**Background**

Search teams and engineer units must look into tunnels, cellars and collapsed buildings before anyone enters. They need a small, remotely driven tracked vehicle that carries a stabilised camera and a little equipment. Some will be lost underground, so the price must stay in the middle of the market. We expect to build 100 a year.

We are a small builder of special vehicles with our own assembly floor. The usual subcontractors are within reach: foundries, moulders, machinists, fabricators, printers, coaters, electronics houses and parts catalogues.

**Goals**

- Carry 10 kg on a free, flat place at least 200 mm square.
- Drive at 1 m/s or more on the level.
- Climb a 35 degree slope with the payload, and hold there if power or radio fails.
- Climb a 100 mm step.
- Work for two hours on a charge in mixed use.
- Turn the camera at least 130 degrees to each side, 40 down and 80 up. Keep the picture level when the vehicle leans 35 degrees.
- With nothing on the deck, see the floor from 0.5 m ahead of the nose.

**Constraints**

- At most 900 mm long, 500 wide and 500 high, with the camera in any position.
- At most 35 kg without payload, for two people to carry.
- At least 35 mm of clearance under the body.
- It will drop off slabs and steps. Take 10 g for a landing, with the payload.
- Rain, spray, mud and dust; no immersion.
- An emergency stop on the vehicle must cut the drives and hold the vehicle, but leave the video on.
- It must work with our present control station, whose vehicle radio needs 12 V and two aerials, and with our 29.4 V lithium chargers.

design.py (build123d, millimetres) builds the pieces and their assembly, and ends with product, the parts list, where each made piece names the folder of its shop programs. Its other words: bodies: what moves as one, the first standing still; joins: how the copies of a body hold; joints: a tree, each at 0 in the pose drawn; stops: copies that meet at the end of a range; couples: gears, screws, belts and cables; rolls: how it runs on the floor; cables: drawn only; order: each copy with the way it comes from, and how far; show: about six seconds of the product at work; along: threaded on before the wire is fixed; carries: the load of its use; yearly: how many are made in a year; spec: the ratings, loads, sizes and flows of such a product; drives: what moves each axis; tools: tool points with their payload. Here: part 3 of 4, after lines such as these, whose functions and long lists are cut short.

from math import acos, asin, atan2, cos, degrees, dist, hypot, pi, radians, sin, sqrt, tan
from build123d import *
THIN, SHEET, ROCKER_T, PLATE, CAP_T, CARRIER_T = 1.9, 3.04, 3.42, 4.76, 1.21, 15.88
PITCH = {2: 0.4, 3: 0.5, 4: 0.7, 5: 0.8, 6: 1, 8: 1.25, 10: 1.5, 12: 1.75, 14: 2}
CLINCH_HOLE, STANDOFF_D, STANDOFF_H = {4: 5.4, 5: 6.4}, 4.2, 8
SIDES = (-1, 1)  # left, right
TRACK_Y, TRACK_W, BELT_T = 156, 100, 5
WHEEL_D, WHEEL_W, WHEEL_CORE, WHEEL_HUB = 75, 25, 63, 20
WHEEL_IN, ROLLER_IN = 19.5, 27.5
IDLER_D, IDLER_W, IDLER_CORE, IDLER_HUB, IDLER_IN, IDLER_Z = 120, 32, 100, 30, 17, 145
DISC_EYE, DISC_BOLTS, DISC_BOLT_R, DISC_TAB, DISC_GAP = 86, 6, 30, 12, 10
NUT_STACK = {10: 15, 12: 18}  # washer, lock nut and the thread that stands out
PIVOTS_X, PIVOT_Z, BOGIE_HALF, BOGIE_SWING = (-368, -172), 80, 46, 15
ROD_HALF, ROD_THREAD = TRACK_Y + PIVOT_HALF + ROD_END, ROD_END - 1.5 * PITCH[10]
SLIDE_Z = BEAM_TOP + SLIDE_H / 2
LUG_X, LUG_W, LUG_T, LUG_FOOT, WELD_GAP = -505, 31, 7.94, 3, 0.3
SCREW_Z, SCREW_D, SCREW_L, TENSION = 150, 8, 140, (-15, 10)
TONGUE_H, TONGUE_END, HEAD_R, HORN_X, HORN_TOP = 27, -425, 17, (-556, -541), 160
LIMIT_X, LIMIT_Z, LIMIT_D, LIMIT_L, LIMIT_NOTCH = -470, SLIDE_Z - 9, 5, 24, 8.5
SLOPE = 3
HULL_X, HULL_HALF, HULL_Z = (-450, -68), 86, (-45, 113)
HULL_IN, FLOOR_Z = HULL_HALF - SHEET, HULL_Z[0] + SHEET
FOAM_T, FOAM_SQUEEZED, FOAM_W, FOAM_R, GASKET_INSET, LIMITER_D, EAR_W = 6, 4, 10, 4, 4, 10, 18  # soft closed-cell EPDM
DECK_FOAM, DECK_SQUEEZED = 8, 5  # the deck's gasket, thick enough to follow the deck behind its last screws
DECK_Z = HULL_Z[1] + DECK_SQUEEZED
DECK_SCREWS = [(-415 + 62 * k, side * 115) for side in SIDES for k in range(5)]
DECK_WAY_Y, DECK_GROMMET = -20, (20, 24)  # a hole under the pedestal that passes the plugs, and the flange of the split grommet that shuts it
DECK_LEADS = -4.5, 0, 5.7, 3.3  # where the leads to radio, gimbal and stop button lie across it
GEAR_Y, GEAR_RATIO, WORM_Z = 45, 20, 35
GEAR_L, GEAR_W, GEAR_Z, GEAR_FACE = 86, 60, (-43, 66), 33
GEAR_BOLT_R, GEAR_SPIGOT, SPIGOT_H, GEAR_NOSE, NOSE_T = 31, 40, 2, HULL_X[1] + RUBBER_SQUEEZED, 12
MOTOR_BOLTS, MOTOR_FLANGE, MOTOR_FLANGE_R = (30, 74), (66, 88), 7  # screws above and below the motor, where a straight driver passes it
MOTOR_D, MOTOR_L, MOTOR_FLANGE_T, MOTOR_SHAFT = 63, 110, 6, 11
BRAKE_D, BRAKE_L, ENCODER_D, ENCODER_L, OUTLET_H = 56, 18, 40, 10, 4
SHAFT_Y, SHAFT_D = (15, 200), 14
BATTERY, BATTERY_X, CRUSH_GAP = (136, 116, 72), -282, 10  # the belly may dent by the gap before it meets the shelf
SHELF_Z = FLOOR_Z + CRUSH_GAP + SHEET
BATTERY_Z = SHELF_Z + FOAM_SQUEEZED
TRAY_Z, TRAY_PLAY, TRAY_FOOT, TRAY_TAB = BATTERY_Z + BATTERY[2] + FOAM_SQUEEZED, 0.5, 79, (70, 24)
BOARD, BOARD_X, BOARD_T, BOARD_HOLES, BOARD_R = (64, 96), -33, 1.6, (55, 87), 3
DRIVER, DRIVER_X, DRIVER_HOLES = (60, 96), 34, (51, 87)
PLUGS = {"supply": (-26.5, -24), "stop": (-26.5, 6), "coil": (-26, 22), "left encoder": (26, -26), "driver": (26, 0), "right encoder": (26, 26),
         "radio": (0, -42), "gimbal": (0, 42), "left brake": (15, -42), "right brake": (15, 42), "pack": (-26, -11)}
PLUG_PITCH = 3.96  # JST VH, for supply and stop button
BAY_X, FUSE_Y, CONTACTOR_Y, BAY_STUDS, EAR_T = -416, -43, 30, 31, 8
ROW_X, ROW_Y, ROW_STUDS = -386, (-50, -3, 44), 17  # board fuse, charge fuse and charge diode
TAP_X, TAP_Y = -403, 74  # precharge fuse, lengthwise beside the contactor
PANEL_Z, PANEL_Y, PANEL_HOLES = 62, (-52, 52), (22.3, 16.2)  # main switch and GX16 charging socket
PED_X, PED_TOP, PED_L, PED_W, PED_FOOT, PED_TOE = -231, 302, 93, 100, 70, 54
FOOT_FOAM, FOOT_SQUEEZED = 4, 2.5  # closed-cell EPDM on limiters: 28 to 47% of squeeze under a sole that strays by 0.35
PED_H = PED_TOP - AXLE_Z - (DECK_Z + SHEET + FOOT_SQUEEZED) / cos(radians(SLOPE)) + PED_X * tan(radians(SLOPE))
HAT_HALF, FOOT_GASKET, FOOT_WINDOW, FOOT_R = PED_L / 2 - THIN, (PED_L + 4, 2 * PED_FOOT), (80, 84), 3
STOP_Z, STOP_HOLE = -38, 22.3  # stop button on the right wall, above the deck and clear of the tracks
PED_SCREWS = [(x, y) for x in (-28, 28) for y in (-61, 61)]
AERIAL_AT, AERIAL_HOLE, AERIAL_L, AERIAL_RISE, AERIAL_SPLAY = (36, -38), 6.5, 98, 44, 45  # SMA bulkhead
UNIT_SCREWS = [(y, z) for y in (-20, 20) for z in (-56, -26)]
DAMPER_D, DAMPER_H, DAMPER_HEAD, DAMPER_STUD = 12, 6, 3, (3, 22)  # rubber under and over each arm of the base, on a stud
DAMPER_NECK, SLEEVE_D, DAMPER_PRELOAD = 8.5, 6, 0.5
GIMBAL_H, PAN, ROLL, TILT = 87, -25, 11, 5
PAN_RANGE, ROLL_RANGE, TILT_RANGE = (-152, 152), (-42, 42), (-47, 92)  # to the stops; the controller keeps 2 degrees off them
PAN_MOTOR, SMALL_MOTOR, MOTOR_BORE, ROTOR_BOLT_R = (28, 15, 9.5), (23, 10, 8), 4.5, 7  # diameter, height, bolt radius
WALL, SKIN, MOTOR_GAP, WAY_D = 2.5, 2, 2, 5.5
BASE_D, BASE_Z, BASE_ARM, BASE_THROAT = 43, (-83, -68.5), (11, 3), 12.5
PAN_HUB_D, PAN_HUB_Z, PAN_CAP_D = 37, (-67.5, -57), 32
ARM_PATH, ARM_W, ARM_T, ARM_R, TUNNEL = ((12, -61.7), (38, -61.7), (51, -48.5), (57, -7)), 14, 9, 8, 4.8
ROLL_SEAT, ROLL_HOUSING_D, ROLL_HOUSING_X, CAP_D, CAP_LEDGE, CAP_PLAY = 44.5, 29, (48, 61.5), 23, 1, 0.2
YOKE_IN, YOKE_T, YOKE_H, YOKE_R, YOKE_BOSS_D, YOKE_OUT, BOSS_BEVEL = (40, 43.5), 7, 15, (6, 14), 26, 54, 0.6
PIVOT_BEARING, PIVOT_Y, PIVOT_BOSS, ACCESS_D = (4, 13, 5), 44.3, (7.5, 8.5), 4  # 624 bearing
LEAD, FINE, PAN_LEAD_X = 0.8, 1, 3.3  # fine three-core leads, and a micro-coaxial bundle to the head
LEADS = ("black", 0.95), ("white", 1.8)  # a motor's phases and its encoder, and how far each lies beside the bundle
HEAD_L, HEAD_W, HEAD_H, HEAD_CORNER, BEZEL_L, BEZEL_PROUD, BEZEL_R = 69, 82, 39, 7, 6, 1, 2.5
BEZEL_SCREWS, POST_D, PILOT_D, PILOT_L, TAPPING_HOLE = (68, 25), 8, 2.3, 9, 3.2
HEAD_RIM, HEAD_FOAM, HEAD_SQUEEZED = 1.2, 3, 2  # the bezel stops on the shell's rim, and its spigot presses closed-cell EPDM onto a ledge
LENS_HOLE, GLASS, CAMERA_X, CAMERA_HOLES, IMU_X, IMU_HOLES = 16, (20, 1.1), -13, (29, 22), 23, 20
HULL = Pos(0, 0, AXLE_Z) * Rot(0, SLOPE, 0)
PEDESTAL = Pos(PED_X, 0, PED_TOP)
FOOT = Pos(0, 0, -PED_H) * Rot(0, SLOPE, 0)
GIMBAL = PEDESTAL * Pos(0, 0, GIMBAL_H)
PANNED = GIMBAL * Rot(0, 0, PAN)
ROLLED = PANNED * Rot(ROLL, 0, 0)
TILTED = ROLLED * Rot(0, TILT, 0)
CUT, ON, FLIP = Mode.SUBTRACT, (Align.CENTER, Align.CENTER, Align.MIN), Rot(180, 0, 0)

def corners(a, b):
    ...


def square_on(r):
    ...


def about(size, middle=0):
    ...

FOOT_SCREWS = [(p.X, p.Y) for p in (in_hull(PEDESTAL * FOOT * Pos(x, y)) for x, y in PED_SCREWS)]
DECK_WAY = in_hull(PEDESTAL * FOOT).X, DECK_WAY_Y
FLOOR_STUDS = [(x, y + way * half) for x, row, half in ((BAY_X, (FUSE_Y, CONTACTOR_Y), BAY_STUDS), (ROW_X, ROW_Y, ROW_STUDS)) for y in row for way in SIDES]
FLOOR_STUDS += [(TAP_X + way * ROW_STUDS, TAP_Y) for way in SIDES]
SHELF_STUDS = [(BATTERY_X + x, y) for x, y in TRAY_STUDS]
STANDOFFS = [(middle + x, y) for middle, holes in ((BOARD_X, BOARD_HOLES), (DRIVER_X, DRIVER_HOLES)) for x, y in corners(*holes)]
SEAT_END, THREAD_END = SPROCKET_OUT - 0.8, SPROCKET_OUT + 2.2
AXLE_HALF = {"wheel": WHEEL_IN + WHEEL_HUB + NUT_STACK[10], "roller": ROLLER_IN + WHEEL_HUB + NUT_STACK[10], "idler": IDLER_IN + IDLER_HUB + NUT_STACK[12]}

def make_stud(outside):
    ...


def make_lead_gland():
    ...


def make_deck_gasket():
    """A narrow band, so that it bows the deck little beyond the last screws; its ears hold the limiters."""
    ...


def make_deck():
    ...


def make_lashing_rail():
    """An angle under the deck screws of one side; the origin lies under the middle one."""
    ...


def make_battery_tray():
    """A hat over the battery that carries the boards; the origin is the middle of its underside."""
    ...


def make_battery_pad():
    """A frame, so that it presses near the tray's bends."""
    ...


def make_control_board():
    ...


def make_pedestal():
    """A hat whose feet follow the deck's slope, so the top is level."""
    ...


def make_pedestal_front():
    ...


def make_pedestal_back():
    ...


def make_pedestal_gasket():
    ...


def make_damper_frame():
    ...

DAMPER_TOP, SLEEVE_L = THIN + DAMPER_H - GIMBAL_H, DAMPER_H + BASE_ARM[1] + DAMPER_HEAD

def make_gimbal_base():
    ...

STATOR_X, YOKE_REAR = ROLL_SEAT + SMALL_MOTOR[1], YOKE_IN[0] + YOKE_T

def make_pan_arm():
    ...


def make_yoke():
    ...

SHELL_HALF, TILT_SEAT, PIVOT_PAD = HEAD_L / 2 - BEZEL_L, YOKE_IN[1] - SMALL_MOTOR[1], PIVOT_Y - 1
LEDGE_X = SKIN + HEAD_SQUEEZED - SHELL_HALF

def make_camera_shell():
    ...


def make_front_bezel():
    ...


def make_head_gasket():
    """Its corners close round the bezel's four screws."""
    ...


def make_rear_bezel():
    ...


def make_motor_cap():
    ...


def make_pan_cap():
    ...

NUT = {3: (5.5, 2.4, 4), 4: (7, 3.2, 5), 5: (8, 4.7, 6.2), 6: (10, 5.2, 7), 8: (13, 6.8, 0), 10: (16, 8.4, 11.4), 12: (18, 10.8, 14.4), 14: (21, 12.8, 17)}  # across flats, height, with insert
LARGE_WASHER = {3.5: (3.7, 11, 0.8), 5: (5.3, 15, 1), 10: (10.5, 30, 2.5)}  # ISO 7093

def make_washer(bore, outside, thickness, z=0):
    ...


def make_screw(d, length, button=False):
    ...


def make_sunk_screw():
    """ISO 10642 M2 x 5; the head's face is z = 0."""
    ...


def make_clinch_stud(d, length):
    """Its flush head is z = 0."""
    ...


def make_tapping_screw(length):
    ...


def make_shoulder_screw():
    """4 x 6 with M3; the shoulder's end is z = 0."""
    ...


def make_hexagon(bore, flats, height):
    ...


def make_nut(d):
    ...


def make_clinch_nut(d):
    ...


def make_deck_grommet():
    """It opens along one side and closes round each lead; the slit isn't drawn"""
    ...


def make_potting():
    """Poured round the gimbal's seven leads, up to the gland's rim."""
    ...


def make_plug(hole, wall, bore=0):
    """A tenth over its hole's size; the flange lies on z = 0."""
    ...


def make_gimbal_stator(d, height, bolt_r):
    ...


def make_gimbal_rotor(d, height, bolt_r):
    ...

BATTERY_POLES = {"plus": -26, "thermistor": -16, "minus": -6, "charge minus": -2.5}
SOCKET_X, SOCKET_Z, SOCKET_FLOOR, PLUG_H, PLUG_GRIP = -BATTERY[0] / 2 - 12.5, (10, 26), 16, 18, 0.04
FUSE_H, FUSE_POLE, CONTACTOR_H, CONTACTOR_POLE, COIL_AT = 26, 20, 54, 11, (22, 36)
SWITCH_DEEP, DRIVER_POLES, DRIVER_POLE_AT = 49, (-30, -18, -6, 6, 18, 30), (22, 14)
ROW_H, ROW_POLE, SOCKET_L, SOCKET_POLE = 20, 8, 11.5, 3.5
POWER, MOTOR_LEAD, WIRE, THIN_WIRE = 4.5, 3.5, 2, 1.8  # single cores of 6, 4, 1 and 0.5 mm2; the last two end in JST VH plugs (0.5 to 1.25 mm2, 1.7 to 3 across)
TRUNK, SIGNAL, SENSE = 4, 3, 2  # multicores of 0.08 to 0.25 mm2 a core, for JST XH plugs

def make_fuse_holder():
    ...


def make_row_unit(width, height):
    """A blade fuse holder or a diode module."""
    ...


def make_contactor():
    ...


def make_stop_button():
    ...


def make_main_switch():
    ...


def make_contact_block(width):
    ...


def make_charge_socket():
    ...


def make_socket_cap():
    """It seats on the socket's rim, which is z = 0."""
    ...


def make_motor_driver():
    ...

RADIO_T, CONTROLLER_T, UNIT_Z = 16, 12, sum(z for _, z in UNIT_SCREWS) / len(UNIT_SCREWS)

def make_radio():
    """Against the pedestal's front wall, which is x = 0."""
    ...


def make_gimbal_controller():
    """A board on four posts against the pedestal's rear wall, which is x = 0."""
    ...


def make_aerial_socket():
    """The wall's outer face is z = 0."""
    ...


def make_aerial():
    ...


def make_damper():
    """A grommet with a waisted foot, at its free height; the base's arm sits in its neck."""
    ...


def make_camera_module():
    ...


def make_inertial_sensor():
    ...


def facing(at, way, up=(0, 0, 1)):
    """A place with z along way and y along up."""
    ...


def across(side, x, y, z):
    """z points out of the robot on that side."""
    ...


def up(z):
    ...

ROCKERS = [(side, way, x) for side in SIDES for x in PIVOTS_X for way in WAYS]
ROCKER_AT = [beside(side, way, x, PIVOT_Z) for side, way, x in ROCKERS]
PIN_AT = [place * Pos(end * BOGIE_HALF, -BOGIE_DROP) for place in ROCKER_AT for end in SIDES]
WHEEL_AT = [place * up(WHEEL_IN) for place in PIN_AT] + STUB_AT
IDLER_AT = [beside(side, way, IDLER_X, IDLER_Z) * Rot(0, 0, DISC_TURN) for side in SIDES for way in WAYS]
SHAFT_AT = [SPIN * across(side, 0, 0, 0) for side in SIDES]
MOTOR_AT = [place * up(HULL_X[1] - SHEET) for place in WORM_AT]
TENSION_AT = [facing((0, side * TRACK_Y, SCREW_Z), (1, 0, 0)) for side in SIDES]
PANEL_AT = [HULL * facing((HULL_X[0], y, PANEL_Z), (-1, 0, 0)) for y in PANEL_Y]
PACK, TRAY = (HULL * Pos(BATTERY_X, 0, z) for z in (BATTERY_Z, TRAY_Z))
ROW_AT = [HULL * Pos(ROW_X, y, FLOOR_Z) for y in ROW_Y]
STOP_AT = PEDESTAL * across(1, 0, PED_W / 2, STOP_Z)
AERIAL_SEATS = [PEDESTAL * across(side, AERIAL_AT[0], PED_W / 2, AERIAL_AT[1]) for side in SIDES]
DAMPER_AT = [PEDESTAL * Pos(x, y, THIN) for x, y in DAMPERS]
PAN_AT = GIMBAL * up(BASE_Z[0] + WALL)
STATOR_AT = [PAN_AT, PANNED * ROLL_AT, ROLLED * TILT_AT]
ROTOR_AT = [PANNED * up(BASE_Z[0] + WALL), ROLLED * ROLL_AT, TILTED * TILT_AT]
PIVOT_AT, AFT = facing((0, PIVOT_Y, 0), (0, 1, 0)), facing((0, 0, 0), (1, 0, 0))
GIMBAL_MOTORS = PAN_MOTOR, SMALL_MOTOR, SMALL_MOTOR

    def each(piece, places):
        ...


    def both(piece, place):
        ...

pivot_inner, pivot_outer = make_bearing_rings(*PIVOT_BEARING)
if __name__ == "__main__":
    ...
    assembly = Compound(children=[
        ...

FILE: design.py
        *each(make_battery_pad(), [TRAY * up(-FOAM_T), PACK * up(-FOAM_SQUEEZED)]),  # Battery pad
        TRAY * make_battery_tray(),  # Battery tray-1
        *each(make_nut(4), [HULL * Pos(x, y, SHELF_Z + THIN) for x, y in SHELF_STUDS]),  # Tray nut
        *each(make_washer(3, STANDOFF_D, STANDOFF_H), [TRAY * Pos(x, y) for x, y in STANDOFFS]),  # Standoff
        TRAY * Pos(BOARD_X, 0, STANDOFF_H) * make_control_board(),  # Control board-1
        TRAY * Pos(DRIVER_X, 0, STANDOFF_H) * make_motor_driver(),  # Motor driver-1
        *each(make_screw(3, 6), [TRAY * Pos(x, y, STANDOFF_H + BOARD_T) for x, y in STANDOFFS]),  # Board screw
        HULL * Pos(BAY_X, FUSE_Y, FLOOR_Z) * make_fuse_holder(),  # Fuse holder-1
        HULL * Pos(BAY_X, CONTACTOR_Y, FLOOR_Z) * make_contactor(),  # Contactor-1
        ROW_AT[0] * make_row_unit(6, ROW_H + 2),  # Board fuse holder-1
        ROW_AT[1] * make_row_unit(6, ROW_H + 2),  # Charge fuse holder-1
        ROW_AT[2] * make_row_unit(12, ROW_H - 4),  # Charge diode-1
        HULL * Pos(TAP_X, TAP_Y, FLOOR_Z) * Rot(0, 0, 90) * make_row_unit(6, ROW_H + 2),  # Precharge fuse holder-1
        *each(make_nut(4), [HULL * Pos(x, y, FLOOR_Z + EAR_T) for x, y in FLOOR_STUDS]),  # Floor nut
        PANEL_AT[0] * make_main_switch(),  # Main switch-1
        PANEL_AT[0] * make_contact_block(40),  # Main switch contacts-1
        PANEL_AT[0] * make_washer(22, 29, 6, -SHEET - 6),  # Main switch nut-1
        PANEL_AT[1] * up(-SHEET) * make_charge_socket(),  # Charge socket-1
        PANEL_AT[1] * make_hexagon(16, 18, 2),  # Charge socket nut-1
        PANEL_AT[1] * up(SOCKET_L - SHEET) * make_socket_cap(),  # Socket cap-1

        HULL * up(HULL_Z[1]) * make_deck_gasket(),  # Deck gasket-1
        *each(make_washer(5.3, LIMITER_D, DECK_SQUEEZED), [HULL * Pos(x, y, HULL_Z[1]) for x, y in DECK_SCREWS]),  # Gasket limiter
        HULL * up(DECK_Z) * make_deck(),  # Deck-1
        *both(make_lashing_rail(), lambda side: HULL * Pos(DECK_SCREWS[2][0], side * DECK_SCREWS[-1][1], DECK_Z + SHEET) * Rot(0, 0, 90 - 90 * side)),  # Lashing rail
        *each(make_screw(5, 20, True), [HULL * Pos(x, y, DECK_Z + 2 * SHEET) for x, y in DECK_SCREWS]),  # Deck screw
        *each(make_clinch_nut(4), [HULL * Pos(x, y, DECK_Z) * FLIP for x, y in FOOT_SCREWS]),  # Pedestal nut
        HULL * Pos(*DECK_WAY, DECK_Z + SHEET) * make_deck_grommet(),  # Deck grommet-1
        PEDESTAL * FOOT * up(-FOOT_SQUEEZED) * make_pedestal_gasket(),  # Pedestal gasket-1
        *each(make_washer(4.3, LIMITER_D, FOOT_SQUEEZED), [PEDESTAL * FOOT * Pos(x, y, -FOOT_SQUEEZED) for x, y in PED_SCREWS]),  # Foot limiter
        PEDESTAL * make_pedestal(),  # Pedestal-1
        PEDESTAL * AFT * up(-PED_L / 2) * make_pedestal_front(),  # Pedestal front-1
        PEDESTAL * AFT * up(HAT_HALF) * make_pedestal_back(),  # Pedestal back-1
        *each(make_screw(4, 12, True), [PEDESTAL * FOOT * Pos(x, y, THIN) for x, y in PED_SCREWS]),  # Pedestal screw
        PEDESTAL * make_lead_gland(),  # Lead gland-1
        PEDESTAL * Rot(0, 0, PAN) * make_potting(),  # Gland potting-1
        STOP_AT * make_stop_button(),  # Stop button-1
        STOP_AT * make_contact_block(30),  # Stop button contacts-1
        STOP_AT * make_washer(22, 29, 6, -THIN - 6),  # Stop button nut-1
        PEDESTAL * Pos(THIN - PED_L / 2, 0, 0) * make_radio(),  # Radio-1
        PEDESTAL * Pos(PED_L / 2 - THIN, 0, 0) * make_gimbal_controller(),  # Gimbal controller-1
        *each(make_screw(3, 6, True), [PEDESTAL * facing((way * PED_L / 2, y, z), (way, 0, 0)) for way in SIDES for y, z in UNIT_SCREWS]),  # Unit screw
        *each(make_aerial_socket(), AERIAL_SEATS),  # Aerial socket
        *each(make_hexagon(6.35, 8, 2), AERIAL_SEATS),  # Aerial nut
        *each(make_aerial(), [place * Rot(0, 0, 90 + side * (90 - AERIAL_RISE)) for place, side in zip(AERIAL_SEATS, SIDES)]),  # Aerial

        PEDESTAL * make_damper_frame(),  # Damper frame-1
        *each(make_clinch_stud(*DAMPER_STUD), [place * up(-2 * THIN) for place in DAMPER_AT]),  # Damper stud
        *each(make_washer(3.2, SLEEVE_D, SLEEVE_L), DAMPER_AT),  # Damper sleeve
        *each(make_damper(), DAMPER_AT),  # Damper
        *each(make_washer(*LARGE_WASHER[3.5]), [place * up(SLEEVE_L) for place in DAMPER_AT]),  # Damper washer
        *each(make_nut(3), [place * up(SLEEVE_L + LARGE_WASHER[3.5][2]) for place in DAMPER_AT]),  # Damper nut
        GIMBAL * make_gimbal_base(),  # Gimbal base-1
        STATOR_AT[0] * make_gimbal_stator(*PAN_MOTOR),  # Pan stator-1
        ROTOR_AT[0] * make_gimbal_rotor(*PAN_MOTOR),  # Pan rotor-1
        *each(make_gimbal_stator(*SMALL_MOTOR), STATOR_AT[1:]),  # Gimbal stator
        *each(make_gimbal_rotor(*SMALL_MOTOR), ROTOR_AT[1:]),  # Gimbal rotor
        *each(make_sunk_screw(), [PAN_AT * Pos(x, y, -WALL) * FLIP for x, y in square_on(PAN_MOTOR[2])]),  # Base screw
        *each(make_screw(2, 5), [stator * Pos(x, y, -WALL) * FLIP for stator in STATOR_AT[1:] for x, y in square_on(SMALL_MOTOR[2])]),  # Stator screw
        *each(make_screw(2, 5), [rotor * Pos(x, y, size[1] + WALL) for rotor, size in zip(ROTOR_AT, GIMBAL_MOTORS) for x, y in square_on(ROTOR_BOLT_R)]),  # Rotor screw
        PANNED * make_pan_arm(),  # Pan arm-1
        PANNED * up(PAN_HUB_Z[1] - CAP_T) * make_pan_cap(),  # Pan cap-1
        ROLLED * make_yoke(),  # Yoke-1
        *each(make_motor_cap(), [PANNED * AFT * up(ROLL_HOUSING_X[1] - CAP_T), *[ROLLED * across(side, 0, YOKE_OUT - CAP_T, 0) for side in SIDES]]),  # Motor cap
        ROLLED * PIVOT_AT * pivot_outer,  # Tilt bearing outer-1
        TILTED * PIVOT_AT * pivot_inner,  # Tilt bearing inner-1
        TILTED * across(1, 0, PIVOT_PAD, 0) * make_shoulder_screw(),  # Tilt pivot-1
        TILTED * across(1, 0, PIVOT_PAD, 0) * make_washer(3, 4, 6, -6),  # Pivot insert-1
        TILTED * make_camera_shell(),  # Camera shell-1
        *each(make_plug(ACCESS_D, SKIN), [TILTED * across(1, x, HEAD_W / 2, z) for x, z in square_on(ROTOR_BOLT_R)]),  # Shell plug
        TILTED * across(1, 0, WALL - TILT_SEAT, 0) * make_plug(WAY_D, SKIN, FINE),  # Lead seal-1
        TILTED * AFT * up(LEDGE_X - HEAD_FOAM) * make_head_gasket(),  # Head gasket-1
        TILTED * make_front_bezel(),  # Front bezel-1
        TILTED * make_rear_bezel(),  # Rear bezel-1
        TILTED * AFT * up(-HEAD_L / 2) * make_stud([(GLASS[0], 0), (GLASS[0], GLASS[1])]),  # Camera glass-1
        TILTED * make_camera_module(),  # Camera module-1
        TILTED * make_inertial_sensor(),  # Inertial sensor-1
        *each(make_tapping_screw(16), [TILTED * AFT * Pos(y, z, SKIN - HEAD_L / 2) * FLIP for y, z in corners(*BEZEL_SCREWS)]),  # Bezel screw
        *each(make_tapping_screw(9.5), [TILTED * AFT * Pos(y, z, CAMERA_X + BOARD_T) for y, z in corners(*CAMERA_HOLES)]),  # Camera screw
        *each(make_tapping_screw(9.5), [TILTED * AFT * Pos(way * IMU_HOLES / 2, 0, IMU_X - BOARD_T) * FLIP for way in SIDES]),  # Sensor screw
    ])


# ---------------------------------------------------------------- The product

def named(name, *numbers):
    return [f"{name}-{n}" for n in numbers]


def batch(name, size, *groups):
    """The copies of a piece that come size at a time, for groups counted from 1."""
    return [f"{name}-{size * (g - 1) + k + 1}" for g in groups for k in range(size)]


def spot(place, *at):
    return tuple((place * Pos(*at)).position)


def heading(place, *way):
    return tuple(Vector(spot(place, *way)) - place.position)


def made(name, material, finish, threads=None):
    return {name: {"folder": name.lower().replace(" ", "_"), "material": material, "finish": finish, **({"threads": threads} if threads else {})}}


def bought(what, material, finish, grams, threads=None):
    return {"bought": what, "material": material, "finish": finish, "grams": grams, **({"threads": threads} if threads else {})}


def thread(d, start, end, male=False, pitch=None):
    return {"male": male, "d": d, "pitch": pitch or PITCH[d], "from": start, "to": end}


def both_ends(d, half, length):
    return [thread(d, (0, 0, way * half), (0, 0, way * (half - length)), True) for way in SIDES]


def motor_threads(r, face, depth):
    return [thread(2, (x, y, face), (x, y, face + depth)) for x, y in square_on(r)]


S235, C45, CRMO = "mild steel S235", "steel C45", "alloy steel 42CrMo4"
ALU, ALU_SHEET, EPDM, FOAM = "aluminium 6061-T6", "aluminium 5052-H32", "rubber EPDM", "foam"
OLIVE, HULL_PAINT, ZINC, DARK, ORANGE = "#4d4a35 paint", "#23241f paint", "zinc steel", "#303236 plastic", "#e8702a paint"
CASTOR = "castor wheel 75 x 25, bore 10, grey rubber on polypropylene, two sealed 6000 ball bearings, 60 kg"
IDLER = "castor wheel 120 x 32, hub 30, bore 12, red polyurethane on nylon, two sealed 6201 ball bearings, 120 kg"
GEARBOX = "worm gearbox 20:1, hollow shaft 14, input 11, 25 N m, sealed, with its bearings"
MOTOR = "brushed DC motor 24 V 200 W 3000 rpm 0.64 N m, 63 mm, keyed shaft 11, with 1 N m 24 V 8 W holding brake, thermistor and two-channel magnetic encoder"
PAN_UNIT = "brushless gimbal motor 28 x 15, 12 V 3 W, 0.06 N m, hollow shaft, with its bearings and magnetic angle encoder"
SMALL_UNIT = "brushless gimbal motor 23 x 10, 12 V 2 W, 0.03 N m, hollow shaft, with its bearings and magnetic angle encoder"
MAIN_SWITCH = "rotary battery isolator switch 22 mm, 48 V 63 A"
STOP_BUTTON = "latching mushroom emergency stop, 22 mm panel hole, sealed, 1 NC, 24 V 6 A"
SOCKET, SMA = "charging socket, 16 mm panel hole, 2 recessed female contacts, 7 A", "SMA right-angle bulkhead socket"

PIECES = {
    **made("Hull tub", ALU_SHEET, HULL_PAINT), **made("Left side", ALU_SHEET, HULL_PAINT), **made("Right side", ALU_SHEET, HULL_PAINT),
    **made("Pivot collar", ALU, HULL_PAINT), **made("Tie rod", C45, ZINC, both_ends(10, ROD_HALF, ROD_THREAD)),
    **made("Beam", S235, OLIVE), **made("Lower beam", S235, OLIVE), **made("Slide tube", S235, OLIVE), **made("Roller post", S235, OLIVE), **made("Outrigger", S235, OLIVE),
    **made("Drive plate", S235, OLIVE), **made("Tension lug", S235, OLIVE), **made("Stop block", S235, OLIVE),
    **made("Pivot boss", S235, OLIVE), **made("Wheel boss", S235, OLIVE), **made("Roller boss", S235, OLIVE),
    **made("Rocker plate", S235, OLIVE), **made("Rocker hub", S235, OLIVE), **made("Rocker pin", S235, OLIVE),

    **made("Wheel axle", C45, ZINC, both_ends(10, AXLE_HALF["wheel"], NUT_STACK[10])), **made("Roller axle", C45, ZINC, both_ends(10, AXLE_HALF["roller"], NUT_STACK[10])),
    # A 10 g blow on one climbing disc, 2.9 kN, bends the idler's axle with 800 MPa; the bar, quenched and tempered as sold, yields at 900.
    **made("Idler axle", CRMO, ZINC, both_ends(12, AXLE_HALF["idler"], NUT_STACK[12])),
    **made("Idler carrier", "aluminium 7075-T6", OLIVE), **made("Idler spacer", ALU, "black anodised aluminium"), **made("Climbing disc", S235, "#3b3d3a paint"),
    **made("Disc spacer", C45, ZINC), **made("Gearbox gasket", EPDM, "black rubber"), **made("Battery shelf", ALU_SHEET, "aluminium"),
    **made("Bearing housing", ALU, "black anodised aluminium"), **made("Bearing spacer", ALU, "aluminium"), **made("Sprocket", S235, OLIVE),
    **made("Drive shaft", CRMO, ZINC, [thread(14, (0, 0, SHAFT_Y[1]), (0, 0, THREAD_END), True)]),
    **made("Battery tray", ALU_SHEET, "aluminium"), **made("Battery pad", FOAM, "black foam"), **made("Control board", "FR4", "green"),
    **made("Deck gasket", FOAM, "black foam"), **made("Deck", ALU_SHEET, "aluminium"), **made("Lashing rail", ALU_SHEET, "aluminium"), **made("Pedestal", ALU_SHEET, "aluminium"),
    **made("Pedestal front", ALU_SHEET, "aluminium"), **made("Pedestal back", ALU_SHEET, "aluminium"), **made("Pedestal gasket", FOAM, "grey foam"),
    **made("Lead gland", ALU, "aluminium"), **made("Head gasket", FOAM, "black foam"),
    **made("Gimbal base", "PA12", "#1d1e20 plastic"), **made("Pan arm", "PA12", DARK), **made("Yoke", "PA12", DARK),
    **made("Damper frame", ALU_SHEET, "#1d1e20 paint"), **made("Camera shell", "PA12", "#303236 paint"), **made("Front bezel", "PA12", ORANGE), **made("Rear bezel", "PA12", ORANGE),
    **made("Motor cap", ALU_SHEET, "#45474a paint"), **made("Pan cap", ALU_SHEET, "#303236 paint"),

    **{name: {"bought": size, "finish": "blackened steel" if name in ("Damper nut", "Damper stud", "Plate nut", "Plate stud") else "stainless steel"} for name, size in {
        "Deck nut": "CLINCH M5", "Pedestal nut": "CLINCH M4", "Standoff": "STANDOFF M3x8", "Pivot insert": "INSERT M3x6",
        "Pivot nut": "ISO7040 M10", "Axle nut": "ISO7040 M10", "Idler nut": "ISO7040 M12", "Sprocket nut": "ISO7040 M14", "Disc nut": "ISO7040 M5",
        "Damper stud": "STUD M3x22", "Damper nut": "ISO10511 M3", "Tension nut": "ISO4032 M8", "Lock nut": "ISO4032 M8", "Tension rod": "ROD M8x140",
        "Axle washer": "ISO7089 M10", "Idler washer": "ISO7089 M12", "Sprocket washer": "ISO7089 M14",
        "Floor stud": "STUD M4x18", "Shelf stud": "STUD M4x25", "Floor nut": "ISO10511 M4", "Tray nut": "ISO10511 M4",
        "Plate stud": "STUD M6x16", "Plate nut": "ISO7040 M6", "Housing screw": "ISO4762 M6x25", "Motor screw": "ISO4762 M5x20", "Disc screw": "ISO4762 M5x35",
        "Board screw": "ISO4762 M3x6", "Base screw": "ISO10642 M2x5", "Stator screw": "ISO4762 M2x5", "Rotor screw": "ISO4762 M2x5",
        "Deck screw": "ISO7380 M5x20", "Pedestal screw": "ISO7380 M4x12", "Unit screw": "ISO7380 M3x6",
        "Bezel screw": "TAPPING 2.9x16", "Camera screw": "TAPPING 2.9x9.5", "Sensor screw": "TAPPING 2.9x9.5",
        "Drive bearing inner": "BEARING 6202", "Drive bearing outer": "BEARING 6202", "Tilt bearing inner": "BEARING 624", "Tilt bearing outer": "BEARING 624"}.items()},
    "Pivot washer": bought("large washer ISO 7093 M10 x 30", "steel", ZINC, 12),
    "Pivot shim": bought("shim ring 15 x 21 x 1, steel, DIN 988", "steel", ZINC, 1.3),
    "Disc washer": bought("large washer ISO 7093 M5 x 15", "steel", ZINC, 1.2),
    "Limit pin": bought("slotted spring pin ISO 8752 5 x 24, heavy duty, 17.54 kN", "spring steel", "oiled spring steel", 2.2),
    "Rocker bush": bought("flanged plain bush 14.35 x 16.67 x 12.7, flange 22.2, plastic", "filled pa6 with solid lubricant", "dark grey plastic", 1.2),
    "Wheel circlip": bought("shaft circlip DIN 471 10 x 1, groove 9.6 x 1.1", "spring steel", "blackened steel", 0.4),
    "Shaft circlip": bought("shaft circlip DIN 471 15 x 1, groove 14.3 x 1.1", "spring steel", "blackened steel", 0.7),
    "Housing circlip": bought("bore circlip DIN 472 35 x 1.5, groove 37 x 1.6", "spring steel", "blackened steel", 3.5),
    "Shaft seal": bought("rotary shaft seal 28 x 40 x 7, type A, nbr", "rubber", "black rubber", 10),
    "Shaft key": bought("parallel key DIN6885 A 5 x 5 x 25, steel C45", "steel", "steel", 4.7),
    "Shelf spacer": bought("aluminium round spacer M4 x 10, plain, outside 8", "aluminium", "aluminium", 1),
    "Gasket limiter": bought("aluminium compression limiter 5.3 x 10 x 5", "aluminium", "aluminium", 0.8),
    "Foot limiter": bought("aluminium compression limiter 4.3 x 10 x 2.5", "aluminium", "aluminium", 0.4),
    "Tilt pivot": bought("shoulder screw 4 x 6, M3, 12.9", "steel", "blackened steel", 1.8, [thread(3, (0, 0, -1.5), (0, 0, -7), True)]),
    "Deck grommet": {**bought("split sealing grommet for a 20 mm hole, 3 mm panel, two 4 mm and two 1.8 mm leads, EPDM", "rubber", "black rubber", 3), "flexible": True},
    "Gland potting": bought("soft two-part polyurethane potting resin", "polyurethane", "black rubber", 0.6),
    "Shell plug": bought("silicone blanking plug for a 4 mm hole", "silicone", "black rubber", 0.05),
    "Lead seal": bought("silicone single-wire seal for a 5.5 mm hole and a 1 mm lead", "silicone", "black rubber", 0.1),
    "Track": bought("endless rubber track belt, corded, 100 wide, 112 drive holes at 15 pitch, guide lugs", "rubber", "#1f2125 rubber", 1160),
    "Wheel tyre": bought(CASTOR, "rubber", "#66686b rubber", 33), "Wheel core": bought(CASTOR, "PP", "#85888c plastic", 28),
    "Wheel bearings": bought(CASTOR, "steel", "blackened steel", 40),
    "Idler tyre": bought(IDLER, "polyurethane", "#b0283a plastic", 125), "Idler bearings": bought(IDLER, "steel", "blackened steel", 78),
    "Outer idler core": bought(IDLER, "PA6", "#a9aaa6 plastic", 112), "Inner idler core": bought(IDLER, "PA6", "#dcdad2 plastic", 114),
    "Gearbox housing": bought(GEARBOX, "aluminium", "aluminium", 760, [
        *[thread(6, (x, way * GEAR_FACE, z), (x, way * (GEAR_FACE - 15), z)) for way in SIDES for x, z in square_on(GEAR_BOLT_R)],
        *[thread(5, (GEAR_NOSE, y, WORM_Z + z), (GEAR_NOSE + NOSE_T, y, WORM_Z + z)) for y, z in corners(*MOTOR_BOLTS)]]),
    "Worm wheel": bought(GEARBOX, "bronze", "bronze", 340), "Worm": bought(GEARBOX, "steel", "steel", 170),
    "Drive motor": bought(MOTOR, "steel", "black paint", 880), "Drive rotor": bought(MOTOR, "steel", "copper", 520),
    "Motor brake": bought(MOTOR, "steel", "zinc steel", 230), "Encoder": bought(MOTOR, "PA6", "black plastic", 20),
    "Pan stator": bought(PAN_UNIT, "aluminium", "black anodised aluminium", 19, motor_threads(PAN_MOTOR[2], 0, 3.3)),
    "Pan rotor": bought(PAN_UNIT, "aluminium", "black anodised aluminium", 15, motor_threads(ROTOR_BOLT_R, PAN_MOTOR[1], -3.3)),
    "Gimbal stator": bought(SMALL_UNIT, "aluminium", "black anodised aluminium", 10, motor_threads(SMALL_MOTOR[2], 0, 3.3)),
    "Gimbal rotor": bought(SMALL_UNIT, "aluminium", "black anodised aluminium", 8, motor_threads(ROTOR_BOLT_R, SMALL_MOTOR[1], -3.3)),
    "Battery": bought("lithium-ion battery pack 7S6P 25.2 V 18 Ah, 60 A, with protection board, thermistor and keyed socket", "PVC", "#2a5caa plastic", 2100),
    "Battery plug": bought("keyed battery plug 60 A, two power and two signal contacts", "PA6", "yellow plastic", 14),
    "Motor driver": bought("dual motor driver board 24 V, 2 x 25 A, current limit set to 25 A, current and bus voltage outputs, with heat sink", "FR4", "#b8321e plastic", 120),
    "Fuse holder": bought("MIDI fuse holder with 50 A 58 V fuse", "PA6", "black plastic", 45),
    **dict.fromkeys(("Board fuse holder", "Charge fuse holder"), bought("blade fuse holder with 5 A 58 V fuse", "PA6", "black plastic", 14)),
    "Precharge fuse holder": bought("blade fuse holder with 2 A 58 V fuse", "PA6", "black plastic", 14),
    "Charge diode": bought("Schottky blocking diode module 10 A 60 V, insulated base", "PA6", "black plastic", 14),
    "Contactor": bought("DC contactor relay 80 A, coil 24 V 3 W", "PA6", "grey plastic", 130),
    "Main switch": bought(MAIN_SWITCH, "PA6", "black plastic", 22, [thread(22, (0, 0, 0), (0, 0, -16), True, 1.5)]),
    "Main switch contacts": bought(MAIN_SWITCH, "PA6", "grey plastic", 70, [thread(22, (0, 0, -11), (0, 0, -16), pitch=1.5)]),
    "Main switch nut": bought(MAIN_SWITCH, "PA6", "grey plastic", 4, [thread(22, (0, 0, -SHEET), (0, 0, -SHEET - 6), pitch=1.5)]),
    "Stop button": bought(STOP_BUTTON, "PA6", "red plastic", 28, [thread(22, (0, 0, 0), (0, 0, -16), True, 1.5)]),
    "Stop button contacts": bought(STOP_BUTTON, "PA6", "grey plastic", 17, [thread(22, (0, 0, -11), (0, 0, -16), pitch=1.5)]),
    "Stop button nut": bought(STOP_BUTTON, "PA6", "grey plastic", 4, [thread(22, (0, 0, -THIN), (0, 0, -THIN - 6), pitch=1.5)]),
    "Charge socket": bought(SOCKET, "zinc", "nickel", 12, [thread(16, (0, 0, 0), (0, 0, SOCKET_L), True, 1)]),
    "Charge socket nut": bought(SOCKET, "brass", "nickel", 1.4, [thread(16, (0, 0, 0), (0, 0, 2), pitch=1)]),
    "Socket cap": bought("screw cap M16 x 1 with sealing disc", "zinc", "nickel", 6, [thread(16, (0, 0, -5.5), (0, 0, 0), pitch=1)]),
    "Radio": bought("video and control radio link, vehicle unit, 12 V 6 W, two aerial ports", "aluminium", "black anodised aluminium", 70,
                    [thread(3, (0, y, z), (7, y, z)) for y, z in UNIT_SCREWS]),
    "Gimbal controller": bought("three-axis gimbal controller board 50 x 50 on posts, 12 V, 3 x 1.5 A, three encoder inputs", "FR4", "#1e6b3a plastic", 22,
                                [thread(3, (0, y, z), (-6, y, z)) for y, z in UNIT_SCREWS]),
    "Aerial socket": bought(SMA, "brass", "brass", 6, [thread(6.35, (0, 0, -THIN), (0, 0, 9), True, 0.706)]),
    "Aerial nut": bought(SMA, "brass", "black paint", 0.5, [thread(6.35, (0, 0, 0), (0, 0, 2), pitch=0.706)]),
    "Aerial": bought("elbow stub antenna 2.4 GHz, SMA", "TPE", "black plastic", 9, [thread(6.35, (0, 0, 3), (0, 0, 9), pitch=0.706)]),
    # The nuts tighten washer and sleeve on fixed studs, so the rubber is only pressed, and the washers keep the base if it should tear.
    # 10 g moves the gimbal's 0.23 kg by 0.15 mm on a mount. It rocks on the four at about 90 Hz, above the cleats' 41 at top speed.
    # The slender arm sways at 32 Hz, by 0.3 mm a g; the butyl damps that, and the controller's notch filter keeps it out of the loop.
    "Damper": bought("grommet vibration mount 12 x 12.5, bore 6, for an 8.5 mm hole in 3 mm, butyl rubber 60 Shore A, 100 N/mm", "rubber", "black rubber", 1.1),
    "Damper sleeve": bought("aluminium round spacer M3 x 12, plain, outside 6", "aluminium", "aluminium", 0.7),
    "Damper washer": bought("large washer ISO 7093 M3.5 x 11", "steel", "blackened steel", 0.5),
    "Camera module": bought("low-light camera module with M12 lens, 12 V 1.5 W", "FR4", "black plastic", 16),
    "Inertial sensor": bought("six-axis inertial sensor board, 5 V, with video pass-through", "FR4", "#1e6b3a plastic", 4),
    "Camera glass": bought("glass window 20 x 1.1", "glass", "clear", 0.9),
}

X, Y, Z = (1, 0, 0), (0, 1, 0), (0, 0, 1)
SIDE_NAME = {-1: "left", 1: "right"}
BODIES, JOINTS, STOPS_AT, COUPLES, JOINS = {"hull": []}, [], [], [], []


def hinge(name, on, copies, place, axis=Y, **more):
    BODIES[name] = copies
    JOINTS.append({"name": name, "type": "hinge", "on": on, "moves": name, "at": spot(place), "axis": axis, **more})


def join(kind, first, others):
    JOINS.extend([a, b, kind] for a, b in zip([first] * len(others) if isinstance(first, str) else first, others))


def belt_wheel(name, on, copies, place, n):
    hinge(name, on, copies, place)
    COUPLES.append({"follows": name, "drive": f"{SIDE_NAME[SIDES[n - 1]]} track", "between": [f"Sprocket-{n}", copies[0]], "belt": f"Track-{n}"})


def wheel(k):
    return [f"Wheel {part}-{k}" for part in ("tyre", "core", "bearings")]


for n, side in enumerate(SIDES, 1):
    name = SIDE_NAME[side]
    hinge(f"{name} track", "hull", [f"{piece}-{n}" for piece in ("Drive shaft", "Worm wheel", "Shaft key", "Bearing spacer", "Shaft circlip", "Sprocket", "Sprocket washer", "Sprocket nut")]
          + batch("Drive bearing inner", 2, n), SHAFT_AT[n - 1] * up(TRACK_Y))
    hinge(f"{name} motor", "hull", [f"Drive rotor-{n}", f"Worm-{n}"], MOTOR_AT[n - 1], heading(HULL, *X))
    COUPLES.append({"follows": f"{name} motor", "drive": f"{name} track", "ratio": GEAR_RATIO, "between": [f"Worm-{n}", f"Worm wheel-{n}"], "unit": True})

    # Tensioner: two nuts on the lug walk the rod along and lock it
    carrier = f"{name} tensioner"
    BODIES[carrier] = [f"{piece}-{n}" for piece in ("Idler carrier", "Tension rod", "Idler axle")] + [
        copy for piece in ("Idler spacer", "Idler bearings", "Idler washer", "Idler nut") for copy in batch(piece, 2, n)]
    turn, slackened = 360 / PITCH[SCREW_D], {}
    for nut, way, room, slack in (("Tension nut", -1, LUG_X - NUT[SCREW_D][1] - HORN_X[1], -TENSION[0]), ("Lock nut", 1, HORN_X[0] + SCREW_L - LUG_X - LUG_T, TENSION[1])):
        joint = f"{name} {nut.lower()}"
        BODIES[joint], slackened[joint] = [f"{nut}-{n}"], slack * turn
        JOINTS.append({"name": joint, "type": "screw", "on": carrier, "moves": joint, "at": spot(TENSION_AT[n - 1] * up(LUG_X)), "axis": (way, 0, 0),
                       "pitch": PITCH[SCREW_D], "range": (0, room * turn), "comes_out": way > 0})
    JOINTS.append({"name": carrier, "type": "slide", "on": "hull", "moves": carrier, "at": (LIMIT_X, side * TRACK_Y, SLIDE_Z), "axis": (-1, 0, 0), "range": TENSION,
                   "after": slackened, "holds_by": [f"Tension nut-{n}", f"Tension lug-{n}"]})
    STOPS_AT += [{"joint": carrier, "at": end, "between": [f"Idler carrier-{n}", f"Limit pin-{n}"]} for end in TENSION]
    disc = [f"Climbing disc-{n}"] + [copy for piece in ("Disc spacer", "Disc screw", "Disc washer", "Disc nut") for copy in batch(piece, DISC_BOLTS, n)]
    belt_wheel(f"{name} outer idler", carrier, [f"Idler tyre-{2 * n - 1}", f"Outer idler core-{n}", *disc], IDLER_AT[2 * n - 2] * up(IDLER_IN), n)
    belt_wheel(f"{name} inner idler", carrier, [f"Idler tyre-{2 * n}", f"Inner idler core-{n}"], IDLER_AT[2 * n - 1] * up(IDLER_IN), n)
    for k, role in enumerate(("outer single wheel", "inner single wheel", "outer roller", "inner roller"), len(PIN_AT) + 4 * n - 3):
        belt_wheel(f"{name} {role}", "hull", wheel(k)[:2], WHEEL_AT[k - 1], n)

    # MIG welds of the side frame, in a jig; it is then bolted down by its drive plate, and both pivot bosses are bored and faced
    join("weld", f"Beam-{n}", [f"{piece}-{n}" for piece in ("Lower beam", "Slide tube", "Roller post", "Outrigger")] + batch("Pivot boss", 2, n))
    join("weld", f"Lower beam-{n}", [f"Wheel boss-{n}"] + batch("Pivot boss", 2, n) + batch("Stop block", 8, n))
    join("weld", [f"Slide tube-{n}", f"Roller post-{n}", f"Outrigger-{n}"], [f"Tension lug-{n}", f"Roller boss-{n}", f"Drive plate-{n}"])
    join("glue", f"Idler carrier-{n}", [f"Tension rod-{n}"])  # threadlocker
    join("press", f"Slide tube-{n}", [f"Limit pin-{n}"])
    join("press", f"{name.capitalize()} side-1", batch("Deck nut", 5, n) + batch("Plate stud", 4, n))  # self-clinching
    join("weld", f"{name.capitalize()} side-1", batch("Pivot collar", 2, n))  # TIG all round, on a mandrel through both sides
    join("glue", batch("Tie rod", 2, 1), batch("Pivot collar", 2, n))  # retaining compound, which seals the hull and sets with the frames in place
    join("press", f"Bearing housing-{n}", [f"Shaft seal-{n}"])
    join("press", f"Drive shaft-{n}", batch("Drive bearing inner", 2, n))  # on the bare shaft, by a sleeve on the inner ring; the outer rings slide into the housing
    join("snap", [f"Drive shaft-{n}", f"Bearing housing-{n}"], [f"Shaft circlip-{n}", f"Housing circlip-{n}"])

for r, (side, way, x) in enumerate(ROCKERS, 1):
    n = SIDES.index(side) + 1
    name = f"{SIDE_NAME[side]} {('front', 'rear')[PIVOTS_X.index(x)]} {'outer' if way > 0 else 'inner'} bogie"
    pins = batch("Rocker pin", 2, r)
    hinge(name, "hull", [f"Rocker plate-{r}", f"Rocker hub-{r}", *pins] + [copy for piece in ("Rocker bush", "Wheel circlip", "Wheel bearings") for copy in batch(piece, 2, r)],
          ROCKER_AT[r - 1] * up(WHEEL_IN + WHEEL_HUB / 2), range=(-BOGIE_SWING, BOGIE_SWING), holds_by="load")
    for k in (2 * r - 1, 2 * r):
        aft = PIN_AT[k - 1].position.X > x
        belt_wheel(f"{name} {'rear' if aft else 'front'} wheel", name, wheel(k)[:2], WHEEL_AT[k - 1], n)
        STOPS_AT.append({"joint": name, "at": -BOGIE_SWING if aft else BOGIE_SWING, "between": [f"Rocker pin-{k}", f"Stop block-{k}"]})
    join("weld", f"Rocker plate-{r}", [f"Rocker hub-{r}", *pins])  # TIG fillet and two plug welds
    join("press", f"Rocker hub-{r}", batch("Rocker bush", 2, r))
    join("snap", pins, batch("Wheel circlip", 2, r))

hinge("pan", "hull", ["Pan arm-1", "Pan rotor-1", "Pan cap-1", "Gimbal stator-1", "Motor cap-1", *batch("Rotor screw", 4, 1), *batch("Stator screw", 4, 1)],
      PAN_AT, Z, range=[end - PAN for end in PAN_RANGE])
hinge("roll axis", "pan", ["Yoke-1", "Gimbal rotor-1", "Gimbal stator-2", "Tilt bearing outer-1", *named("Motor cap", 2, 3), *batch("Rotor screw", 4, 2), *batch("Stator screw", 4, 2)],
      STATOR_AT[1], heading(PANNED, *X), range=[end - ROLL for end in ROLL_RANGE])
hinge("tilt", "roll axis", [f"{piece}-1" for piece in ("Camera shell", "Front bezel", "Rear bezel", "Camera glass", "Camera module", "Inertial sensor", "Tilt bearing inner",
                                                   "Tilt pivot", "Pivot insert", "Lead seal", "Head gasket")]
      + ["Gimbal rotor-2", *batch("Rotor screw", 4, 3), *batch("Bezel screw", 4, 1), *batch("Camera screw", 4, 1), *batch("Sensor screw", 2, 1), *batch("Shell plug", 4, 1)],
      TILTED, heading(ROLLED, *Y), range=[end - TILT for end in TILT_RANGE])
for joint, pair in zip(JOINTS[-3:], (["Pan arm-1", "Gimbal base-1"], ["Yoke-1", "Pan arm-1"], ["Camera shell-1", "Yoke-1"])):
    STOPS_AT += [{"joint": joint["name"], "at": end, "between": pair} for end in joint["range"]]

join("weld", "Hull tub-1", ["Left side-1", "Right side-1"])  # TIG; the beads, dressed flat, fill the four corners under the gasket and aren't drawn
join("weld", "Pedestal-1", ["Pedestal front-1", "Pedestal back-1"])  # TIG, watertight
join("press", "Hull tub-1", batch("Floor stud", len(FLOOR_STUDS), 1) + batch("Shelf stud", 4, 1))  # self-clinching: the belly stays flush and shut
join("press", "Pedestal-1", batch("Damper stud", 4, 1))  # self-clinching
join("press", "Battery tray-1", batch("Standoff", 8, 1))
join("press", "Battery-1", ["Battery plug-1"])  # by its sprung contacts
join("press", "Deck-1", batch("Pedestal nut", 4, 1))
join("press", "Camera shell-1", ["Pivot insert-1"])  # a knurled insert, set with heat
join("press", "Camera shell-1", batch("Shell plug", 4, 1) + ["Lead seal-1"])
join("glue", "Yoke-1", ["Tilt bearing outer-1"])  # epoxy
join("glue", ["Left side-1", "Right side-1", "Deck-1", "Battery tray-1", "Battery shelf-1"],
     ["Deck gasket-1", "Deck gasket-1", "Pedestal gasket-1", *named("Battery pad", 1, 2)])  # self-adhesive foam
join("glue", ["Pan arm-1", "Pan arm-1", "Yoke-1", "Yoke-1"], ["Pan cap-1", *named("Motor cap", 1, 2, 3)])  # adhesive film, so that they peel off for a motor change
join("glue", ["Camera shell-1", "Front bezel-1"], ["Rear bezel-1", "Camera glass-1"])
join("glue", "Lead gland-1", ["Pedestal-1", "Gland potting-1"])  # its flange is bedded in polyurethane sealant
join("snap", "Deck-1", ["Deck grommet-1"])
join("snap", "Gimbal base-1", batch("Damper", 4, 1))


# ---------------------------------------------------------------- Cables

def leg(place, *points, body="hull"):
    return [(body, Vector(spot(place, *p))) for p in points]


def cable(d, colour, route, radius=None):
    """A lead along a route, bent round at each corner."""
    ways = [(b - a).normalized() for (_, a), (_, b) in zip(route, route[1:])]
    through = [(*route[0], ways[0])]
    for (body, corner), before, after in zip(route[1:], ways, ways[1:]):
        back = (radius or 3.2 * d) * tan(radians(before.get_angle(after) / 2))
        through += [(body, corner - before * back, before), (body, corner + after * back, after)] if back > 0.05 else [(body, corner, after)]
    through.append((*route[-1], ways[-1]))
    return {"d": d, "finish": f"{colour} plastic", "through": [[body, tuple(at), tuple(way)] for body, at, way in through]}


def plug(name, height, pin=0):
    """Up from a plug of the control board, or from the pin that lies so many pitches off its middle."""
    x, y = BATTERY_X + BOARD_X + PLUGS[name][0], PLUGS[name][1] + pin * PLUG_PITCH
    return leg(HULL, (x, y, BOARD_TOP), (x, y, height))


def rise(x, y, z, height):
    """Up from a terminal in the hull."""
    return leg(HULL, (x, y, z), (x, y, height))


def pole(k, height):
    return rise(BATTERY_X + DRIVER_X + DRIVER_POLE_AT[0], DRIVER_POLES[k], TRAY_Z + STANDOFF_H + DRIVER_POLE_AT[1], height)


def pack(name, height):
    """Up through the battery's plug."""
    return rise(BATTERY_X + SOCKET_X, BATTERY_POLES[name], BATTERY_Z + SOCKET_FLOOR, height)


def fuse(way, height):
    return rise(BAY_X, FUSE_Y + way * FUSE_POLE, FLOOR_Z + FUSE_H, height)


def contactor(way, height):
    return rise(BAY_X, CONTACTOR_Y + way * CONTACTOR_POLE, FLOOR_Z + CONTACTOR_H, height)


def row(k, way, height):
    return rise(ROW_X, ROW_Y[k] + way * ROW_POLE, FLOOR_Z + ROW_H, height)


def tap(way, height):
    return rise(TAP_X + way * ROW_POLE, TAP_Y, FLOOR_Z + ROW_H, height)


def through_the_deck(start, turn, lead, port):
    """With a loop under the deck, so that deck and pedestal lift far enough to be unplugged."""
    lean, y = (PED_H + port[2]) * tan(radians(SLOPE)), DECK_WAY_Y + DECK_LEADS[lead]
    return start + leg(HULL, (*turn, LOOP_Z), (turn[0], y, LOOP_Z), (DECK_WAY[0], y, LOOP_Z)) + leg(PEDESTAL, (lean, y, port[2]), port)


def from_the_controller(x, y, z):
    """From its upper port up through the pedestal's gland."""
    at = spot(Rot(0, 0, PAN), x, y, 0)
    return leg(PEDESTAL, (CONTROLLER_X, 4 * y, z), (at[0], at[1], z)) + leg(PANNED, (x, y, BASE_Z[0] + WALL))


def up_the_arm(y):
    """Through the pan motor's hollow shaft and the arm's tunnel."""
    return from_the_controller(0, y, PORT_Z[1]) + leg(PANNED, (0, y, ARM_PATH[0][1]), *[(x, y, z) for x, z in ARM_PATH[1:3]], body="pan")


def round_the_yoke(y, deep):
    """Through the roll motor's hollow shaft and along the yoke's tunnel, so deep under its inner face."""
    x, side, bend = YOKE_IN[0] + deep, -YOKE_IN[1] - deep, (YOKE_R[0] + deep) * (2 - sqrt(2))
    return up_the_arm(y) + leg(PANNED, (CAP_WAY, y, 0), body="pan") + leg(ROLLED, (x, y, 0), (x, side + bend, 0), (x - bend, side, 0), body="roll axis")


BOARD_TOP, SWITCH_X, MOTOR_END = TRAY_Z + STANDOFF_H + BOARD_T, HULL_X[0] + SWITCH_DEEP, HULL_X[1] - SHEET - MOTOR_L
BRAKE_X, ENCODER_X, SOCKET_TAG = MOTOR_END - BRAKE_L / 2, MOTOR_END - BRAKE_L - ENCODER_L / 2, HULL_X[0] + SHEET + 12
SWITCH_IN, SWITCH_OUT = about(24, PANEL_Y[0])
SIGNAL_Z, POWER_Z, LOOP_Z, CAP_WAY, TUNNEL_LEAD = 84, 96, 104, STATOR_X + 2 * WALL, 3.6
RADIO_X, CONTROLLER_X, PORT_Z = THIN + RADIO_T - PED_L / 2, PED_L / 2 - THIN - CONTROLLER_T, about(28, UNIT_Z)

CABLES = [
    # Battery to driver
    cable(POWER, "red", pack("plus", 36) + fuse(1, 36)[::-1]),
    cable(POWER, "red", fuse(-1, 12) + leg(HULL, (-380, SWITCH_IN, 12), (-380, SWITCH_IN, PANEL_Z), (SWITCH_X, SWITCH_IN, PANEL_Z))),
    cable(POWER, "red", leg(HULL, (SWITCH_X, SWITCH_OUT, PANEL_Z), (-382, SWITCH_OUT, PANEL_Z), (-382, CONTACTOR_Y - CONTACTOR_POLE, PANEL_Z)) + contactor(-1, PANEL_Z)[::-1]),
    cable(POWER, "red", contactor(1, 34) + rise(-372, CONTACTOR_Y + CONTACTOR_POLE, 34, POWER_Z) + leg(HULL, (-270, DRIVER_POLES[3], POWER_Z)) + pole(3, POWER_Z)[::-1]),
    cable(POWER, "black", pack("minus", POWER_Z) + pole(2, POWER_Z)[::-1]),
    # Charging
    cable(WIRE, "red", leg(HULL, (SOCKET_TAG, PANEL_Y[1] + SOCKET_POLE, PANEL_Z)) + row(2, 1, PANEL_Z)[::-1]),
    cable(WIRE, "red", row(2, -1, -14) + row(1, 1, -14)[::-1]),
    cable(MOTOR_LEAD, "red", row(1, -1, 0) + fuse(-1, 0)[::-1]),
    cable(WIRE, "black", leg(HULL, (SOCKET_TAG, PANEL_Y[1] - SOCKET_POLE, PANEL_Z)) + rise(-396, PANEL_Y[1] - SOCKET_POLE, 46, PANEL_Z)[::-1] + pack("charge minus", 46)[::-1]),
    # Control board: supply, return, precharge, the pack's thermistor, the coil and the driver's signals
    cable(MOTOR_LEAD, "red", leg(HULL, (SWITCH_X, SWITCH_OUT, PANEL_Z)) + row(0, 1, PANEL_Z)[::-1]),
    cable(WIRE, "red", plug("supply", SIGNAL_Z, -1) + row(0, -1, SIGNAL_Z)[::-1]),
    cable(WIRE, "black", plug("supply", SIGNAL_Z + 3) + pole(2, SIGNAL_Z + 3)[::-1]),
    cable(MOTOR_LEAD, "red", contactor(1, 26) + tap(-1, 26)[::-1]),
    cable(WIRE, "orange", plug("supply", SIGNAL_Z, 1) + tap(1, SIGNAL_Z)[::-1]),
    cable(SENSE, "white", plug("pack", 74) + pack("thermistor", 74)[::-1]),
    cable(SIGNAL, "blue", plug("coil", SIGNAL_Z) + rise(-364, CONTACTOR_Y, FLOOR_Z + COIL_AT[1], SIGNAL_Z)[::-1] + leg(HULL, (BAY_X + COIL_AT[0], CONTACTOR_Y, FLOOR_Z + COIL_AT[1]))),
    cable(SENSE, "grey", plug("driver", 78) + rise(BATTERY_X + DRIVER_X - 25, 0, TRAY_Z + STANDOFF_H + 9, 78)[::-1]),
    # Drives
    *[cable(MOTOR_LEAD, colour, pole(k, POWER_Z) + rise(MOTOR_END + 10, y, WORM_Z + MOTOR_D / 2 + OUTLET_H, POWER_Z)[::-1])
      for k, y, colour in ((0, -GEAR_Y - 6, "red"), (1, 6 - GEAR_Y, "black"), (4, GEAR_Y - 6, "black"), (5, GEAR_Y + 6, "red"))],
    *[cable(SIGNAL, "grey", plug(f"{SIDE_NAME[side]} encoder", SIGNAL_Z) + leg(HULL, (-240, side * GEAR_Y, SIGNAL_Z))
            + rise(ENCODER_X, side * GEAR_Y, WORM_Z + ENCODER_D / 2 + OUTLET_H, SIGNAL_Z)[::-1]) for side in SIDES],
    *[cable(SIGNAL, "blue", plug(f"{SIDE_NAME[side]} brake", SIGNAL_Z + 5) + rise(BRAKE_X, side * GEAR_Y, WORM_Z + BRAKE_D / 2 + OUTLET_H, SIGNAL_Z + 5)[::-1]) for side in SIDES],
    # Radio, gimbal controller, stop button, aerials and video
    cable(TRUNK, "black", through_the_deck(plug("radio", LOOP_Z), (-405, -60), 0, (RADIO_X, DECK_WAY_Y + DECK_LEADS[0], PORT_Z[1]))),
    cable(TRUNK, "black", through_the_deck(plug("gimbal", LOOP_Z), (-405, PLUGS["gimbal"][1]), 1, (CONTROLLER_X, DECK_WAY_Y, PORT_Z[0]))),
    *[cable(THIN_WIRE, "yellow", through_the_deck(plug("stop", LOOP_Z, pin / 2), (-385 - pin, PLUGS["stop"][1] + pin * PLUG_PITCH / 2),
                                                  lead, (-7 * pin, -7, STOP_Z + pin)) + leg(STOP_AT, (7 * pin, 0, -SWITCH_DEEP))) for lead, pin in enumerate(SIDES, 2)],
    cable(WIRE, "brown", leg(PEDESTAL, (RADIO_X, -20, AERIAL_AT[1]), (-10, -20, AERIAL_AT[1]), (10, -41, AERIAL_AT[1]), (AERIAL_AT[0] - 4, -41, AERIAL_AT[1]))),
    cable(WIRE, "brown", leg(PEDESTAL, (RADIO_X, 20, AERIAL_AT[1]), (-21, 20, AERIAL_AT[1]), (-21, 20, -66), (22, 41, -66),
                             (22, 41, AERIAL_AT[1]), (AERIAL_AT[0] - 4, 41, AERIAL_AT[1]))),
    cable(WIRE, "grey", leg(PEDESTAL, (RADIO_X, 0, PORT_Z[0]), (CONTROLLER_X, 0, PORT_Z[0]))),
    # Pan, roll and tilt motors, then inertial sensor and camera
    *[cable(LEAD, colour, from_the_controller(PAN_LEAD_X, y, PORT_Z[1] + 2)) for (colour, _), y in zip(LEADS, about(FINE))],
    *[cable(LEAD, colour, up_the_arm(-y) + leg(PANNED, *[(STATOR_X - 0.5, -y, z) for z in (-27, -sqrt((SMALL_MOTOR[0] / 2) ** 2 - y ** 2))], body="pan"))
      for colour, y in LEADS],
    *[cable(LEAD, colour, round_the_yoke(y, TUNNEL_LEAD - y) + leg(ROLLED, (8 + y, y - TUNNEL_LEAD - YOKE_IN[1], 0), (4 + 2 * y, -YOKE_IN[1], 0), body="roll axis"))
      for colour, y in LEADS],
    cable(FINE, "grey", round_the_yoke(0, TUNNEL_LEAD) + leg(ROLLED, (0, -YOKE_IN[1] - TUNNEL_LEAD, 0), body="roll axis")
          + leg(TILTED, (0, -22, 0), (10, -3, 0), (IMU_X - 5, -3, 0), body="tilt")),
    cable(FINE, "grey", leg(TILTED, (IMU_X - 5, 3, 0), (CAMERA_X + 5, 3, 0), body="tilt")),
]


# ---------------------------------------------------------------- Order of assembly

def put(copies, way=None, travel=60, place=Pos()):
    step = {"put": [copies] if isinstance(copies, str) else copies}
    return {**step, "from": heading(place, *way), "travel": travel} if way else step


def lower(copies, *moves):
    """Down into the open hull, and to its place by these moves, the last one first."""
    return {"put": [copies] if isinstance(copies, str) else copies, "path": [heading(HULL, *move) for move in (*moves, (0, 0, 170))]}


def group(name, *steps):
    return {"group": name, "steps": list(steps)}


def back(way):
    return tuple(-v for v in way)


def rocker_steps(r):
    out = heading(ROCKER_AT[r - 1], *Z)
    return [group(f"rocker {r}", put(f"Rocker plate-{r}"), put(f"Rocker hub-{r}", back(out)), put(batch("Rocker pin", 2, r), back(out)),
                  put(f"Rocker bush-{2 * r - 1}", out), put(f"Rocker bush-{2 * r}", back(out)),
                  put(wheel(2 * r - 1), back(out)), put(wheel(2 * r), back(out)), put(batch("Wheel circlip", 2, r), back(out))),
            put(f"@rocker {r}", (0, ROCKERS[r - 1][0], 0), 140)]


def idler_steps(k, idler, way):
    return [put(f"Idler spacer-{k}", way), put(idler, way), put(f"Idler washer-{k}", way, 25), put(f"Idler nut-{k}", way, 25)]


def frame_steps(n):
    out = (0, SIDES[n - 1], 0)
    steps = [put(f"Beam-{n}"), put(f"Lower beam-{n}", back(Z)), put(batch("Pivot boss", 2, n), back(out)), put(f"Wheel boss-{n}", out),
             put([f"Slide tube-{n}", f"Roller post-{n}", f"Outrigger-{n}"], Z),
             put(f"Tension lug-{n}", Z), put(f"Roller boss-{n}", out), put(f"Drive plate-{n}", back(out)),
             *[put(batch("Stop block", 2, r), heading(ROCKER_AT[r - 1], *Z), 20) for r in range(4 * n - 3, 4 * n + 1)],
             group(f"carrier {n}", put(f"Idler carrier-{n}"), put(f"Tension rod-{n}", X, 30), put(f"Tension nut-{n}", X, 110)),
             put(f"@carrier {n}", back(X), 130), put(f"Limit pin-{n}", out), put(f"Lock nut-{n}", X, 90),
             put([f"Wheel axle-{n}", f"Roller axle-{n}", f"Idler axle-{n}"], out, 130)]
    for k, way in zip(range(4 * n - 3, 4 * n + 1), (out, back(out)) * 2):
        steps += [put(wheel(len(PIN_AT) + k), way), put(f"Axle washer-{k}", way, 25), put(f"Axle nut-{k}", way, 25)]
    return [group(f"frame {n}", *steps, *idler_steps(2 * n, [f"Idler tyre-{2 * n}", f"Inner idler core-{n}", f"Idler bearings-{2 * n}"], back(out)))]


def disc_wheel_steps(n):
    """The climbing disc stands beyond the belt, so its wheel goes on after the track."""
    out, k = (0, SIDES[n - 1], 0), 2 * n - 1
    return [group(f"disc wheel {n}", put([f"Idler tyre-{k}", f"Outer idler core-{n}", f"Idler bearings-{k}"]), put(batch("Disc spacer", DISC_BOLTS, n), out),
                  put(f"Climbing disc-{n}", out), put(batch("Disc screw", DISC_BOLTS, n), out),
                  *[put(batch(piece, DISC_BOLTS, n), back(out)) for piece in ("Disc washer", "Disc nut")]),
            *idler_steps(k, f"@disc wheel {n}", out)]


def wall_steps(n):
    """Nuts and studs are pressed into the loose side, before it is welded."""
    out, name = (0, SIDES[n - 1], 0), SIDE_NAME[SIDES[n - 1]]
    return [group(f"{name} side", put(f"{name.capitalize()} side-1"), put(batch("Deck nut", 5, n), back(Z), 15, HULL), put(batch("Plate stud", 4, n), back(out), 25)),
            put(f"@{name} side", out), put(batch("Pivot collar", 2, n), out)]
